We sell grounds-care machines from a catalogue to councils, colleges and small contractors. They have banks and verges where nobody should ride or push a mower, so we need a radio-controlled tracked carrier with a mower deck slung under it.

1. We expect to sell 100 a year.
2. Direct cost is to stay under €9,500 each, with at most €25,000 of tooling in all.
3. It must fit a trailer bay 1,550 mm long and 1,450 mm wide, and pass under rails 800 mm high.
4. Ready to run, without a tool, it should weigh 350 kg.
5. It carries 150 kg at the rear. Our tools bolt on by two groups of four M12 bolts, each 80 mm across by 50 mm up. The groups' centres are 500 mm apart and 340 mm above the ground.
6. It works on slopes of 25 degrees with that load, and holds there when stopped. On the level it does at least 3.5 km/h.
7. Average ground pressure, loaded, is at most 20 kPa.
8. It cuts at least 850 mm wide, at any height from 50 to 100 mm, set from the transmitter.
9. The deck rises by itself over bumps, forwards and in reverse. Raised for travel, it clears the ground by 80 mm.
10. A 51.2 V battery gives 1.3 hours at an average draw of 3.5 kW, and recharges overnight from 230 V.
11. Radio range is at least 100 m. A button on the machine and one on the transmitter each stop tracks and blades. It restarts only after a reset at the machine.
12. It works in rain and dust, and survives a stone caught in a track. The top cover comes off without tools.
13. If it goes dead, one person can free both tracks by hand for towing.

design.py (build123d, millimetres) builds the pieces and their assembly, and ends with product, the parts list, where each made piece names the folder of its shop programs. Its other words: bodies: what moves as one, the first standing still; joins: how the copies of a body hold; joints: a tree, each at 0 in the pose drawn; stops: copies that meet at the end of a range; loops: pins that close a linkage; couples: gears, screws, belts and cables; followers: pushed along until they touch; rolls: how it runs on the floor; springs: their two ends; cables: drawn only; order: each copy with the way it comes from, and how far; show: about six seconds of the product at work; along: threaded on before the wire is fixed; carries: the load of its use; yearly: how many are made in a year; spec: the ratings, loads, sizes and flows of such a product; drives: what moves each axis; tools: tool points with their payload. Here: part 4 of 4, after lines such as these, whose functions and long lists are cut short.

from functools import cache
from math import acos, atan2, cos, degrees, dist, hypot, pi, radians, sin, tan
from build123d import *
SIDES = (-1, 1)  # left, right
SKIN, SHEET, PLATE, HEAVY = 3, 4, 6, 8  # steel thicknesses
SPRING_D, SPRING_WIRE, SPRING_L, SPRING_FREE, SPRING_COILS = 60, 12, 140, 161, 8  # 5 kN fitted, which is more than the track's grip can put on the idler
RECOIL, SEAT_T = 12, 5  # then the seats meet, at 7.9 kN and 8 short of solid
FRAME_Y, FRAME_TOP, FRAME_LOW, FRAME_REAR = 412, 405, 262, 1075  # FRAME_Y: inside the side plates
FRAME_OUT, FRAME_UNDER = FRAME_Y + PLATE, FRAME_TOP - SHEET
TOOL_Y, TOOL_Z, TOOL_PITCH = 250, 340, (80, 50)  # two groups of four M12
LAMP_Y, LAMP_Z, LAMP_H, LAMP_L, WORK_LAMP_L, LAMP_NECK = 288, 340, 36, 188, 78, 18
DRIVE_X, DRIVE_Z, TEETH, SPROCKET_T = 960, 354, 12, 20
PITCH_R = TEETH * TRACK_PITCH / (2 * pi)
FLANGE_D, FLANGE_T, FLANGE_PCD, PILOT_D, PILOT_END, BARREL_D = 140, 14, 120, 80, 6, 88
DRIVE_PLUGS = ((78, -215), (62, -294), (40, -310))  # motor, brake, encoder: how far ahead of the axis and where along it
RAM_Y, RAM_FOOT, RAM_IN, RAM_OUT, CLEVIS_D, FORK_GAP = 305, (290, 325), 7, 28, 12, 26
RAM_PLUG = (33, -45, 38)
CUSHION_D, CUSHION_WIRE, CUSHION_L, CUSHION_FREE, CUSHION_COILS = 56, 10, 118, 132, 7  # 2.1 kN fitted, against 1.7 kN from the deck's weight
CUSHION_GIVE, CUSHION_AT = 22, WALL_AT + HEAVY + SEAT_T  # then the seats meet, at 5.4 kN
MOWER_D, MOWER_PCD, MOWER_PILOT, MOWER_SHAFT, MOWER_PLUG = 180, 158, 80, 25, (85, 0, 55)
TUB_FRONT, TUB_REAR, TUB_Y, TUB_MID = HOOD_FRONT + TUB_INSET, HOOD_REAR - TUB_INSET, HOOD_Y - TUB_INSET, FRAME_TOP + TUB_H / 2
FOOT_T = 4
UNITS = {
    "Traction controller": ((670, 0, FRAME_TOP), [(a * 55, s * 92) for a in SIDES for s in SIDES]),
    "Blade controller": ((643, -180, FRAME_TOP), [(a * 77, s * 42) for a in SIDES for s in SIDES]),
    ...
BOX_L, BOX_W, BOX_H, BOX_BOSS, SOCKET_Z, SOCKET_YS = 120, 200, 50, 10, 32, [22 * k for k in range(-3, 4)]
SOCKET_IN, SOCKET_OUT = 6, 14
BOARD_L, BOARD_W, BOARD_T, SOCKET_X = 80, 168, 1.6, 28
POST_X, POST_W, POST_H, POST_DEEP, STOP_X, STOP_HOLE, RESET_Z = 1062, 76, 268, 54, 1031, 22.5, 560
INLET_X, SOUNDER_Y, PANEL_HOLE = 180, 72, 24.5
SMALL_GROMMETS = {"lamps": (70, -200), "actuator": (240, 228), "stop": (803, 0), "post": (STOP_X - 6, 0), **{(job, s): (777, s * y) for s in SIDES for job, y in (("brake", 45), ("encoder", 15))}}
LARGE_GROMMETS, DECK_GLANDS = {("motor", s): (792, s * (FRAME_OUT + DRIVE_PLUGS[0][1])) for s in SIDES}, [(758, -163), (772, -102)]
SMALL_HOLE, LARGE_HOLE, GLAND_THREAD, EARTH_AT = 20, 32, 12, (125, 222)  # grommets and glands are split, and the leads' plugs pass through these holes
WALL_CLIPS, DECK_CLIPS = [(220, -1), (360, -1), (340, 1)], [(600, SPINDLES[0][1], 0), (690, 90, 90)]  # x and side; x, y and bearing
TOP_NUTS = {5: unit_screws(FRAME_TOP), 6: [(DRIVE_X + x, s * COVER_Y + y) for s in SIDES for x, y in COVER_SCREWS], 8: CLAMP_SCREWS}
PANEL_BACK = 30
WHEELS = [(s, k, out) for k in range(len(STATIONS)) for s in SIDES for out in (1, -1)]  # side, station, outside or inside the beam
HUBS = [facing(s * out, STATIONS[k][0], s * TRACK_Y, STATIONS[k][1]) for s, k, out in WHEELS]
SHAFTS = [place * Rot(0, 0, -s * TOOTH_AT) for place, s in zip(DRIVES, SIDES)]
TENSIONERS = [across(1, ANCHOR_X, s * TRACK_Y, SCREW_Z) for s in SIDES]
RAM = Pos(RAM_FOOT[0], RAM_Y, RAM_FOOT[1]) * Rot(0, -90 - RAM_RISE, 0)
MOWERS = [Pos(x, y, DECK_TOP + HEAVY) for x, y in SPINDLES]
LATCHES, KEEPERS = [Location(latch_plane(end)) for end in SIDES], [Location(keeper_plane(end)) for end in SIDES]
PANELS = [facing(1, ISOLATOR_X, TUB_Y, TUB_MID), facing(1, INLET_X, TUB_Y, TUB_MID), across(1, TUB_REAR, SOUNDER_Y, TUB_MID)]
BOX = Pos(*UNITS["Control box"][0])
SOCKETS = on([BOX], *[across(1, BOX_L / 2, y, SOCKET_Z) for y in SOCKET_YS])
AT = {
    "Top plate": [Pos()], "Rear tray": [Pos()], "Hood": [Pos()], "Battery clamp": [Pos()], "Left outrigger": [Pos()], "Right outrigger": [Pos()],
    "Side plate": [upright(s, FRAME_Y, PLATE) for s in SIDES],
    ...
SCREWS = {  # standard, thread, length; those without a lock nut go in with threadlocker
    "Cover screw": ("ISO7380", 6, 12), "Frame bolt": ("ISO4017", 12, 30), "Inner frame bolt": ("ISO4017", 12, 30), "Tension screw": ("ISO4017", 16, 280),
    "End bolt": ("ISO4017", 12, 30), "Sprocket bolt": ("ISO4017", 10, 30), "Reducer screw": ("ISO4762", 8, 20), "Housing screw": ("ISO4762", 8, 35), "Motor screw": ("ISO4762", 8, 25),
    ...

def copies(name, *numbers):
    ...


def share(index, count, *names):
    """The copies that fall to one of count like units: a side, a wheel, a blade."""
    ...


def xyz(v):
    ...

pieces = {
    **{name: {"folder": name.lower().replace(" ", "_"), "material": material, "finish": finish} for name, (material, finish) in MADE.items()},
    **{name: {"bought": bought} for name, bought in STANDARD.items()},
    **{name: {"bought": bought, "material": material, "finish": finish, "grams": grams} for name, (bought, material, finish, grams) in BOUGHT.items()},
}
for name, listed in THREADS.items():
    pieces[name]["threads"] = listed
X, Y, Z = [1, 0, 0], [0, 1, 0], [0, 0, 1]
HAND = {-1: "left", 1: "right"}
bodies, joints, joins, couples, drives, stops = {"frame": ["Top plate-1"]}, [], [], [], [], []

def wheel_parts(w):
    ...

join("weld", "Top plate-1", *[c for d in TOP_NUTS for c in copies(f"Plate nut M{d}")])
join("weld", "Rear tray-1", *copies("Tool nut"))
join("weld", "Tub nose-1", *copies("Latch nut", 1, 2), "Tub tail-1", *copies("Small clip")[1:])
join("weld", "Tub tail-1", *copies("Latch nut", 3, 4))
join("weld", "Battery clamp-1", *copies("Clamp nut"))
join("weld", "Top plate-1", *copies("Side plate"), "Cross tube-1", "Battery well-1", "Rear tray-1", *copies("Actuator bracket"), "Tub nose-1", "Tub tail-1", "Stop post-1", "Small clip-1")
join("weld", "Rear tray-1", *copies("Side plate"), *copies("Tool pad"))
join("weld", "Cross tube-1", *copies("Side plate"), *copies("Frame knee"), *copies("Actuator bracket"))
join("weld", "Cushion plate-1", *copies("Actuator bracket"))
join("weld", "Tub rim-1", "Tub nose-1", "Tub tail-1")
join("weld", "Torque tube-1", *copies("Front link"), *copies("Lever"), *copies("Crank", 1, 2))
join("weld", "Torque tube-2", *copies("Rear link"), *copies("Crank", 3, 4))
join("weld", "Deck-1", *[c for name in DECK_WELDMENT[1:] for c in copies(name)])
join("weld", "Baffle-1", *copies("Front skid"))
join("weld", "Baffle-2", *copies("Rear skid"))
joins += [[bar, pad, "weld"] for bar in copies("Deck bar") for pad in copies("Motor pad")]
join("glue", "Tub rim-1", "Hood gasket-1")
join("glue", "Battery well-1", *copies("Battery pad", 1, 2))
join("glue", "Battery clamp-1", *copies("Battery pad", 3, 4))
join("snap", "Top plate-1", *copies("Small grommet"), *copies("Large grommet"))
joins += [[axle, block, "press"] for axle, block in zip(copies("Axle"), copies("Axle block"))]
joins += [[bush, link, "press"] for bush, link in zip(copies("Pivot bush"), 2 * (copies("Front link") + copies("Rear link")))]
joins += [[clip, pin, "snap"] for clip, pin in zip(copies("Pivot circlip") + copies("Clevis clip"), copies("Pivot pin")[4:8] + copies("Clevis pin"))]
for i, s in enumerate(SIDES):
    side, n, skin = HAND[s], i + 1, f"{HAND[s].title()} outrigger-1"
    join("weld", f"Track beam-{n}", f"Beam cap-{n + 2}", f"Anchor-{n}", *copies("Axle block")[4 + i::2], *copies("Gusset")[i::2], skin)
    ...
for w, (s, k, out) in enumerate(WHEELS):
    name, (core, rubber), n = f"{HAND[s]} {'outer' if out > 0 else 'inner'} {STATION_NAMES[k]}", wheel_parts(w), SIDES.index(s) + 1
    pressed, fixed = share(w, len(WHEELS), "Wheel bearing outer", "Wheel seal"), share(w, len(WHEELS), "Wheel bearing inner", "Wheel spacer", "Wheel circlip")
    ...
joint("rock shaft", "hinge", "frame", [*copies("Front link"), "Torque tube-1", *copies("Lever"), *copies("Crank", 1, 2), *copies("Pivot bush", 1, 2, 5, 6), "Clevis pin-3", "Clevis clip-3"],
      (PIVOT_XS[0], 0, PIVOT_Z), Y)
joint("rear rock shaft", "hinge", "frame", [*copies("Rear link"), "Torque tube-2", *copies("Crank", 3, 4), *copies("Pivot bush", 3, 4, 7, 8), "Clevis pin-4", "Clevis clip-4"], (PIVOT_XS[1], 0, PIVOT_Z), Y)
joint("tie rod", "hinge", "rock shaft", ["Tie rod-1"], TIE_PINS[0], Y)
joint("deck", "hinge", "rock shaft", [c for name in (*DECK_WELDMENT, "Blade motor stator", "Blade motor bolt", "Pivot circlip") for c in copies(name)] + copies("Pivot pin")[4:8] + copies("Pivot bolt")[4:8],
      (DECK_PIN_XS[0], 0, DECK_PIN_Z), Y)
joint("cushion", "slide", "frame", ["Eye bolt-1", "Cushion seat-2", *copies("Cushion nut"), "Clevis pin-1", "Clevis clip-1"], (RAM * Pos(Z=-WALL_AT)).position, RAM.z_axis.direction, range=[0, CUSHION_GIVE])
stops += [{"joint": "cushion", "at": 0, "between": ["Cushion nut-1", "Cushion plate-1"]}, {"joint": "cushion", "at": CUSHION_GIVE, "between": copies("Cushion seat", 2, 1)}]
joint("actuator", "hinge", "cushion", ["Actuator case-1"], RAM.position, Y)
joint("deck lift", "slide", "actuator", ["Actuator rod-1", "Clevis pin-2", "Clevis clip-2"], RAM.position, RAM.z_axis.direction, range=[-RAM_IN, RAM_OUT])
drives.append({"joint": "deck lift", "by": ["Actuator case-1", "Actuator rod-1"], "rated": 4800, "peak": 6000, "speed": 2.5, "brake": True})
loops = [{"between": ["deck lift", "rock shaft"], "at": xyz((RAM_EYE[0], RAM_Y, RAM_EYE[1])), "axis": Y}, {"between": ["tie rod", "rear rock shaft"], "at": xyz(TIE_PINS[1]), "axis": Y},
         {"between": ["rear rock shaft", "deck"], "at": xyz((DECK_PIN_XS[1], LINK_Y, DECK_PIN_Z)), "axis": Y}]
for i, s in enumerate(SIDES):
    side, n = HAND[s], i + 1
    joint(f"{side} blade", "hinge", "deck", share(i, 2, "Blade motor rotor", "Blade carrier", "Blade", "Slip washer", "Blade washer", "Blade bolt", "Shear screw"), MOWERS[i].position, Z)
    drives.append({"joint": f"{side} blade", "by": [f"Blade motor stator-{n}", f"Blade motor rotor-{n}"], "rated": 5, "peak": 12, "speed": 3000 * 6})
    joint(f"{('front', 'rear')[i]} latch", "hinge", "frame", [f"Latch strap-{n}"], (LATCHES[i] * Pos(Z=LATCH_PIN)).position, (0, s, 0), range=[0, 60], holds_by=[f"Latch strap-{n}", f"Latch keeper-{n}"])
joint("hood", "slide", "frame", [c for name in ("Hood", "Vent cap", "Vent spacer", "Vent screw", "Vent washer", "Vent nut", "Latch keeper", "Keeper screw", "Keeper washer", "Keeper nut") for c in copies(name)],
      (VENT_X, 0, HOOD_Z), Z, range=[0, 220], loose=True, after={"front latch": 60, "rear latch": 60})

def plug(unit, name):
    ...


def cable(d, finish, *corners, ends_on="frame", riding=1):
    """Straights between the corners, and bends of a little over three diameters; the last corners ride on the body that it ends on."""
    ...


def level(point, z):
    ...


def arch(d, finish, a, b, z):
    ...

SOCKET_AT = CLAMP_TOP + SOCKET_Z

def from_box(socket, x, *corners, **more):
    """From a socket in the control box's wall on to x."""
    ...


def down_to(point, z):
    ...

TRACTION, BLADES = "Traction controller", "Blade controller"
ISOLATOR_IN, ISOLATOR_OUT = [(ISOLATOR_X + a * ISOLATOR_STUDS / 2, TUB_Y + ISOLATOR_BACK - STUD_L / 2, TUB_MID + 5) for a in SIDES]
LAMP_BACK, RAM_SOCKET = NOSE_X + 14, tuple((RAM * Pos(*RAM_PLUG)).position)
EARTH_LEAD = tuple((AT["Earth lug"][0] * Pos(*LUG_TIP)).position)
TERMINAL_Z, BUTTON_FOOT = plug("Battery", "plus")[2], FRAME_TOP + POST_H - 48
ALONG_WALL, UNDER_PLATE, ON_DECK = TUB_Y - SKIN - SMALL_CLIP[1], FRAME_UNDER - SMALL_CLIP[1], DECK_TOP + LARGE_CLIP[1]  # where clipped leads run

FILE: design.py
LAMP_HOLE, RAM_HOLE = SMALL_GROMMETS["lamps"], SMALL_GROMMETS["actuator"]
cables = [
    cable(15, "red", plug("Battery", "plus"), *down_to(plug("Fuse", "in"), TERMINAL_Z)),
    arch(15, "red", plug("Fuse", "out"), ISOLATOR_IN, 510),
    arch(15, "red", ISOLATOR_OUT, plug("Contactor", "in"), 530),
    arch(15, "red", plug("Contactor", "out"), plug(TRACTION, "plus"), 530),
    cable(15, "black", plug("Battery", "minus"), *down_to(plug(TRACTION, "minus"), TERMINAL_Z)),
    arch(11, "red", plug(TRACTION, "plus on"), plug("Blade fuse", "in"), 505),
    arch(11, "red", plug("Blade fuse", "out"), plug(BLADES, "plus"), 505),
    arch(11, "black", plug(TRACTION, "minus on"), plug(BLADES, "minus"), 505),
    cable(4, "red", tuple(Vector(plug("Contactor", "in")) - (10, 0, 5)), *down_to(plug("Auxiliary fuse", "in"), plug("Contactor", "in")[2] - 5)),
    arch(4, "red", plug("Auxiliary fuse", "out"), plug("Converter", "plus"), 480),
    cable(4, "black", (477, 10, TERMINAL_Z), (477, 30, TERMINAL_Z), *down_to(plug("Converter", "minus"), TERMINAL_Z)),
    cable(6.5, "blue", (INLET_X, TUB_Y - PANEL_BACK, TUB_MID), (INLET_X, 208, TUB_MID), (INLET_X, 208, plug("Charger", "in")[2]), (INLET_X, *plug("Charger", "in")[1:])),
    cable(3, "green", (INLET_X, TUB_Y - PANEL_BACK, TUB_MID - 8), (INLET_X, EARTH_AT[1] - 2, TUB_MID - 8), (INLET_X - 24, *EARTH_LEAD[1:]), EARTH_LEAD),
    arch(6.5, "red", plug("Charger", "out"), plug("Charge fuse", "in"), 632),
    arch(6.5, "red", plug("Charge fuse", "out"), plug("Battery", "charge"), 595),
    *[cable(4, "black", start, level(start, SOCKET_AT), tuple((socket * Pos(Z=-FOOT_T - SOCKET_IN)).position))
      for socket, y in zip(SOCKETS, SOCKET_YS) for start in [tuple((BOX * Pos(SOCKET_X, y, BOX_BOSS + BOARD_T)).position)]],
    from_box(0, 450, (450, -215, SOCKET_AT), (450, -215, TUB_MID), (395, -ALONG_WALL, TUB_MID), (170, -ALONG_WALL, TUB_MID), (*LAMP_HOLE, TUB_MID), (*LAMP_HOLE, 376), (30, LAMP_HOLE[1], 376),
             (5, LAMP_HOLE[1], UNDER_PLATE), (-32, LAMP_HOLE[1], UNDER_PLATE), (-100, -LAMP_Y - 4, LAMP_Z), (LAMP_BACK, -LAMP_Y - 4, LAMP_Z)),
    *[cable(6, "black", (LAMP_BACK, y + 4, LAMP_Z), (-110, y + 4, LAMP_Z), (-110, y + LAMP_Y - 4, LAMP_Z), (LAMP_BACK, y + LAMP_Y - 4, LAMP_Z)) for y in (-LAMP_Y, 0)],
    from_box(1, 450, (450, -104, 615), (782, SOUNDER_Y, 615), (782, SOUNDER_Y, TUB_MID), (TUB_REAR - PANEL_BACK, SOUNDER_Y, TUB_MID)),
    from_box(2, 590, *down_to(plug(TRACTION, "can"), SOCKET_AT)),
    from_box(3, 500, *down_to(plug("Converter", "out"), SOCKET_AT)),
    from_box(4, 490, (490, 215, SOCKET_AT), (490, 215, TUB_MID), (420, ALONG_WALL, TUB_MID), (300, ALONG_WALL, TUB_MID), (*RAM_HOLE, TUB_MID), (*RAM_HOLE, 377), tuple((RAM * Pos(RAM_PLUG[0] + 21, *RAM_PLUG[1:])).position), RAM_SOCKET,
             ends_on="actuator"),
    from_box(5, 468, (468, 118, 600), *down_to(plug("Receiver", "can"), 600)),
    from_box(6, 445, (445, 70, 625), *down_to(plug("Safety relay", "board"), 625)),
    arch(6, "grey", plug(TRACTION, "can on"), plug(BLADES, "can"), 545),
    cable(6, "grey", plug(BLADES, "can on"), level(plug(BLADES, "can on"), 530), (500, -175, 530), (500, *plug("Battery", "can")[1:]), plug("Battery", "can")),
    arch(6, "yellow", plug("Receiver", "stop"), plug("Safety relay", "radio"), 622),
    arch(6, "yellow", plug("Charger", "inhibit"), plug("Safety relay", "charger"), 630),
    arch(6, "yellow", plug("Safety relay", "traction"), plug(TRACTION, "enable"), 640),
    arch(6, "yellow", plug("Safety relay", "blades"), plug(BLADES, "enable"), 650),
    arch(6, "yellow", plug("Safety relay", "coil"), plug("Contactor", "coil"), 660),
    cable(6, "yellow", (*SMALL_GROMMETS["post"], BUTTON_FOOT), (*SMALL_GROMMETS["post"], DRIVE_Z), (*SMALL_GROMMETS["stop"], DRIVE_Z), (*SMALL_GROMMETS["stop"], 670), *down_to(plug("Safety relay", "button"), 670)),
    cable(4, "yellow", (STOP_X + 6, 0, BUTTON_FOOT), (STOP_X + 6, 0, RESET_Z + 11)),
]
for i, s in enumerate(SIDES):
    start, hole, (ahead, along) = plug(TRACTION, ("motor", s)), LARGE_GROMMETS["motor", s], DRIVE_PLUGS[0]
    cables.append(cable(18, "orange", start, level(start, 585), (*hole, 585), (*hole, DRIVE_Z), (DRIVE_X - ahead, hole[1], DRIVE_Z)))
    for job, turn, (ahead, along) in zip(("brake", "encoder"), (835, 850), DRIVE_PLUGS[1:]):
        start, hole, y = plug(TRACTION, (job, s)), SMALL_GROMMETS[job, s], s * (FRAME_OUT + along)
        cables.append(cable(6, "grey", start, (*hole, start[2]), (*hole, DRIVE_Z), (turn, hole[1], DRIVE_Z), (turn, y, DRIVE_Z), (DRIVE_X - ahead, y, DRIVE_Z)))
    start, hole, end, (x, y, _) = plug(BLADES, ("motor", s)), DECK_GLANDS[i], tuple((MOWERS[i] * Pos(*MOWER_PLUG)).position), DECK_CLIPS[i]
    bow = ([(*hole, 285), (790, y, ON_DECK), (x - 40, y, ON_DECK), (end[0] + 70, *end[1:])] if s < 0 else
           [(*hole, 250), (x, -40, ON_DECK), (x, y + 40, ON_DECK), (x, *end[1:])])  # slack for the deck's lowest setting
    cables.append(cable(16, "orange", start, level(start, 522), (*hole, 522), *bow, end, ends_on="deck", riding=5))


def put(parts, way=None, travel=60):
    return [{"put": parts, "from": xyz(way), "travel": travel} if way else {"put": parts}]


def fit(name, travel, *numbers, way=1):
    """Each copy comes in along its own z; copies that come the same way share a step."""
    lots = {}
    for k in numbers or range(1, len(AT[name]) + 1):
        lots.setdefault(tuple(xyz(AT[name][k - 1].z_axis.direction * way)), []).append(f"{name}-{k}")
    return [step for direction, parts in lots.items() for step in put(parts, direction, travel)]


def screw_in(name, *numbers):
    return fit(name, SCREWS[name][2] + 1, *numbers)


def group(name, *steps):
    return [{"group": name, "steps": [step for lot in steps for step in lot]}]


DOWN, AHEAD, BELOW_RAM = (0, 0, -1), (-1, 0, 0), -RAM.x_axis.direction

order = [
    *put(["Top plate-1"]), *put([c for d in TOP_NUTS for c in copies(f"Plate nut M{d}")], DOWN, 10), *group("tray", put(["Rear tray-1"]), [{"put": copies("Tool nut"), "path": [[-20, 0, 0], [0, 0, 110]]}], fit("Tool pad", 20)),
    *group("actuator mount", put(["Actuator bracket-1"]), put(["Cushion plate-1"], Y, 10), put(["Actuator bracket-2"], Y, 10)),
    *put(["@tray"], DOWN, 150), *put(["Cross tube-1", "Battery well-1", "Small clip-1"], DOWN, 150), *put(["@actuator mount"], DOWN, 150), *put(["Side plate-1"], (0, -1, 0), 20), *put(["Side plate-2"], Y, 20),
    *put(copies("Frame knee"), DOWN, 90), *fit("Stop post", 10, way=-1), *fit("Tub nose", 70), *fit("Tub tail", 70), *fit("Latch nut", 10), *fit("Small clip", 10, 2, 3, 4), *fit("Tub rim", 20),
    *fit("Hood pin", 15), *[{"put": copies("Hood pin nut")[i::2], "path": [[0, 0, -12], [0, -50 * s, 0], [0, 0, 80]]} for i, s in enumerate(SIDES)],
    *screw_in("Earth stud"), *fit("Earth nut", 70), *fit("Earth lug", 70), *fit("Earth lock nut", 70), *fit("Deck gland", 15), *fit("Deck gland nut", 70),
    *fit("Small grommet", 10), *fit("Large grommet", 10), *fit("Amber lamp", 20), *fit("Work lamp", 20), *screw_in("Lamp screw"),
    *fit("Stop button", 50), {"put": ["Stop button nut-1"], "path": [[0, 0, -50], [-60, 0, 0]]}, *fit("Reset button", 40), *fit("Stop button nut", 70, 2),
    *group("cushion", put(["Cushion spring-1"]), fit("Cushion seat", 55, 1, way=-1), fit("Cushion seat", 55, 2, way=-1)), *put(["@cushion"], BELOW_RAM, 90), *put(copies("Pivot pin", 9, 10), DOWN, 180), *screw_in("Pivot bolt", 9, 10),
    *group("eye bolt", put(["Eye bolt-1"]), fit("Cushion nut", 165, 2, way=-1), fit("Cushion nut", 160, 1, way=-1)), *put(["@eye bolt"], RAM.z_axis.direction, 160),
    *[{"put": [f"Cushion nut-{k}"], "path": [xyz(RAM.z_axis.direction * -travel), xyz(BELOW_RAM * 80)]} for k, travel in ((3, 19), (4, 13))],
]
for i, (kind, pins) in enumerate((("Front", (1, 2)), ("Rear", (3, 4)))):
    eyes, levers = [k + 4 for k in pins], put(["Lever-1"], Y, 105) + put(["Lever-2"], Y, 75)
    order += group(f"{kind} rock shaft".lower(), put([f"Torque tube-{i + 1}"]), levers * (not i), put([f"Crank-{2 * i + 2}"], (0, -1, 0), 85), put([f"Crank-{2 * i + 1}"], (0, -1, 0), 55),
                   put([f"{kind} link-1"], (0, -1, 0), 20), put([f"{kind} link-2"], Y, 20), fit("Pivot bush", 16, *pins, way=-1), fit("Pivot bush", 16, *eyes), fit("Pivot pin", 25, *pins, *eyes, way=-1),
                   fit("Pivot circlip", 6, *pins))
    order += put([f"@{kind} rock shaft".lower()], DOWN, 200) + screw_in("Pivot bolt", *pins)
order += [*put(copies("Pivot pin", 11, 12), DOWN, 90), *screw_in("Pivot bolt", 11, 12), *put(["Actuator case-1", "Actuator rod-1"], DOWN, 150), *fit("Clevis pin", 47, 1, 2),
          *put(copies("Clevis clip", 1, 2), AHEAD, 20)]
on_beam = {s: [] for s in SIDES}
for w, (s, _, _) in enumerate(WHEELS):
    (core, rubber), way = wheel_parts(w), HUBS[w].z_axis.direction
    near, far = [[f"Wheel bearing {part}-{2 * w + k}" for part in ("inner", "outer")] for k in (1, 2)]
    order += group(f"wheel {w + 1}", put([core]), [{"put": [rubber], "in_place": "poured"}], put(near, -way, 25), put([f"Wheel spacer-{w + 1}"], way, 30), put(far, way, 25), put([f"Wheel seal-{w + 1}"], -way, 10))
    on_beam[s] += put([f"@wheel {w + 1}"], way, 50) + fit("Wheel circlip", 6, w + 1) + fit("Wheel cap", 10, w + 1)
for i, s in enumerate(SIDES):
    side, n, out, inward = HAND[s], i + 1, (0, s, 0), (0, -s, 0)
    order += group(f"{side} slider", put([f"Slider-{n}"]), put([f"Beam cap-{n}"], AHEAD, 20), put([f"Axle block-{n}"], AHEAD, 20), fit("Axle", 100, n))
    order += group(f"{side} recoil", put([f"Recoil spring-{n}"]), fit("Spring seat", 70, 2 * n - 1, 2 * n, way=-1))
    order += group(f"{side} mount", put([f"Mount plate-{n}"]), put(share(i, 2, "Mount nut"), out, 10))
    order += group(f"{side} track frame", put([f"Track beam-{n}"]), put([f"Beam cap-{n + 2}"], X, 20), put([f"Axle block-{n + 2}"], X, 20), put(copies("Axle block")[4 + i::2], DOWN, 20),
                   put(copies("Gusset")[i::2], inward, 20), put([f"@{side} mount"], inward, 20), put([f"{side.title()} outrigger-1"], (0, 0.6 * s, 0.8), 60), put([f"Anchor-{n}"], AHEAD, 40),
                   put(copies("Axle")[2 + i::2], out, 100), put([f"@{side} slider"], AHEAD, 270), fit("Tension peg", 105, n),
                   put([f"@{side} recoil"], Z, 70), fit("Tension nut", 10, 2 * n - 1), fit("Tension nut", 10, 2 * n),
                   fit("Tension washer", 10, n), screw_in("Tension screw", n), on_beam[s])
    order += put([f"@{side} track frame"], out, 200)
order += [
    *[{"put": share(i, 2, "Inner frame bolt"), "path": [[0, -85 * s, 0], [0, 0, -200]]} for i, s in enumerate(SIDES)], *screw_in("Frame bolt"), *fit("Frame nut", 18),
    *group("deck", put(["Deck-1"]), put([*copies("Deck rib"), *copies("Motor pad"), *copies("Large clip"), "Deck eye-1"], Z, 20), put(copies("Deck bar"), Z, 50), put(copies("Baffle"), DOWN, 100),
           put([*copies("Front skid"), *copies("Rear skid"), *copies("Runner")], DOWN, 100), put(["Deck lip-1"], AHEAD, 20),
           *[put(share(i, 2, "Blade motor stator", "Blade motor rotor"), Z, 90) for i in (0, 1)], screw_in("Blade motor bolt"), fit("Blade carrier", 50, way=-1),
           [{"put": [f"Blade-{i + 1}"], "turn": {"at": xyz(MOWERS[i].position), "axis": Z, "angle": 90}, "from": DOWN, "travel": 40} for i in (0, 1)],
           fit("Slip washer", 10), fit("Blade washer", 20), screw_in("Shear screw"), screw_in("Blade bolt")),
    *put(["@deck"], DOWN, 300), *[{"put": [f"Pivot bolt-{5 + i}"], "path": [[0, -21 * s, 0], [0, 0, -45], [-450, 0, 0]]} for i, s in enumerate(SIDES)],
    *put(["Tie rod-1"], AHEAD, 800), *[{"put": [f"Clevis pin-{k}"], "path": [[0, -47, 0], [0, 0, -45], [0, 60, 0], [way, 0, 0]]} for k, way in ((3, -200), (4, 550))], *put(copies("Clevis clip", 3, 4), DOWN, 30),
    *[{"put": [f"Pivot bolt-{7 + i}"], "path": [[0, -21 * s, 0], [0, 0, -55], [300, 0, 0]]} for i, s in enumerate(SIDES)],
]
for i, s in enumerate(SIDES):
    side, n, out, inward, radial = HAND[s], i + 1, (0, s, 0), (0, -s, 0), SHAFTS[i].x_axis.direction
    order += group(f"{side} gearmotor", put(share(i, 2, "Reducer case", "Reducer output", "Reducer input")), put(share(i, 2, "Motor stator", "Motor rotor"), inward, 45),
                   screw_in("Motor screw", *range(4 * i + 1, 4 * i + 5)), put(share(i, 2, "Brake magnet", "Brake disc"), inward, 60), screw_in("Brake screw", *range(3 * i + 1, 3 * i + 4)),
                   put([f"Encoder-{n}"], inward, 20), screw_in("Encoder screw", 2 * n - 1, 2 * n))
    order += [{"put": [f"@{side} gearmotor"], "path": [[0, -(PLATE + PILOT_END + 1) * s, 0], [0, 0, 160]]}, *screw_in("Reducer screw", *range(4 * i + 1, 4 * i + 5))]
    order += group(f"{side} shaft", put([f"Drive shaft-{n}"]), put([f"Taper cone-{2 * n - 1}"], out, 155), put([f"Bearing spacer-{n}"], out, 135), put([f"Drive key-{2 * n - 1}"], radial, 12))
    order += group(f"{side} housing", put([f"Bearing housing-{n}"]), put([f"Taper cup-{2 * n - 1}"], inward, 40), put([f"Reducer O-ring-{n}"], inward, 10),
                   put([f"Taper cup-{2 * n}"], out, 40), put([f"@{side} shaft"], inward, 175),
                   put([f"Bearing shim-{n}"], out, 70), put([f"Taper cone-{2 * n}"], out, 70), [{"put": [f"Drive key-{2 * n}"], "path": [xyz(radial * 6), [0, 50 * s, 0]]}], put([f"Hub seal-{n}"], out, 50))
    order += put([f"@{side} housing"], out, 65) + screw_in("Housing screw", *range(8 * i + 1, 8 * i + 9))
order += [
    *fit("Sprocket hub", 52), *fit("End washer", 10), *screw_in("End bolt"), *fit("Sprocket", 40), *screw_in("Sprocket bolt"),
    {"put": ["Isolator-1"], "path": [[0, -40, 0], [0, 0, 70]]}, *fit("Charge inlet", 35), *fit("Sounder", 35), *fit("Panel nut", 30),
    {"put": ["Isolator key-1"], "turn": {"at": xyz(PANELS[0].position), "axis": Y, "angle": 90}, "from": Y, "travel": 20},
    *fit("Battery pad", 200, 1, 2), *fit("Battery", 200), *group("clamp", put(["Battery clamp-1"]), put(copies("Clamp nut"), DOWN, 140), put(copies("Battery pad", 3, 4), DOWN, 140)),
    *put(["@clamp"], Z, 140), *screw_in("Clamp bolt"),
    *put([f"{name}-1" for name in UNITS], Z, 100), *screw_in("Lower unit screw"), *screw_in("Upper unit screw"), {"put": copies("Box socket"), "path": [[-20, 0, 0], [0, 0, 40]]}, *fit("Socket nut", 16),
    *fit("Control board", 50), *screw_in("Board screw"), *fit("Control box lid", 10), *screw_in("Lid screw"),
    *fit("Motor cover", 40), *screw_in("Cover screw"), *fit("Lever boot", 10), *fit("Brake lever", 70), *fit("Hood gasket", 15),
    {"put": copies("Track"), "in_place": "wound"},  # the endless track is levered over the wheels with its idler screwed back
    *group("hood", put(["Hood-1"]), fit("Vent spacer", 10), fit("Vent cap", 30), screw_in("Vent screw"), fit("Vent washer", 15), fit("Vent nut", 15),
           fit("Latch keeper", 10), screw_in("Keeper screw"), fit("Keeper washer", 80), fit("Keeper nut", 80)),
    *put(["@hood"], Z, 220), *[step for i in (0, 1) for step in put(share(i, 2, "Latch bracket", "Latch strap"), LATCHES[i].z_axis.direction, 70)], *fit("Latch screw", 80),
]

RUN_OUT = 900
product = {
    "name": "Remote-controlled tracked carrier with mower deck",
    "yearly": 100,
    "pieces": pieces,
    "bodies": bodies,
    "joins": joins,
    "joints": joints,
    "stops": stops,
    "loops": loops,
    "followers": [{"joint": "cushion", "between": ["Cushion nut-1", "Cushion plate-1"], "toward": -1}],
    "couples": couples,
    "drives": drives,
    "tools": [{"on": "Rear tray-1", "at": [FRAME_REAR + HEAVY, 0, TOOL_Z], "payload_kg": 150}],
    "carries": [{"on": copies("Tool pad"), "newtons": 1500}],
    "rolls": {"along": [-1, 0, 0], "wheels": []},
    "springs": [{"copy": f"Recoil spring-{i + 1}", "from": ["frame", xyz((TENSIONERS[i] * Pos(Z=-SEAT_T)).position)], "to": [f"{HAND[s]} tension screw", xyz((TENSIONERS[i] * Pos(Z=-SEAT_T - SPRING_L)).position)]}
                for i, s in enumerate(SIDES)]
    + [{"copy": "Cushion spring-1", "from": ["frame", xyz((RAM * Pos(Z=-CUSHION_AT)).position)], "to": ["cushion", xyz((RAM * Pos(Z=-CUSHION_AT - CUSHION_L)).position)]}],
    "cables": cables,
    "order": order,
    "show": [
        {"move": {"deck lift": RAM_OUT}, "seconds": 1.5},
        {"move": {"roll": RUN_OUT, **{f"{side} sprocket": degrees(RUN_OUT / PITCH_R) for side in HAND.values()}, "left blade": -2160, "right blade": -2160}, "seconds": 3, "steady": True},
        {"move": {"deck lift": 0}, "seconds": 1.5},
    ],
    "spec": {"grams": 350000, "volts": 51.2, "watts": 3500, "run_hours": 1.3},
}
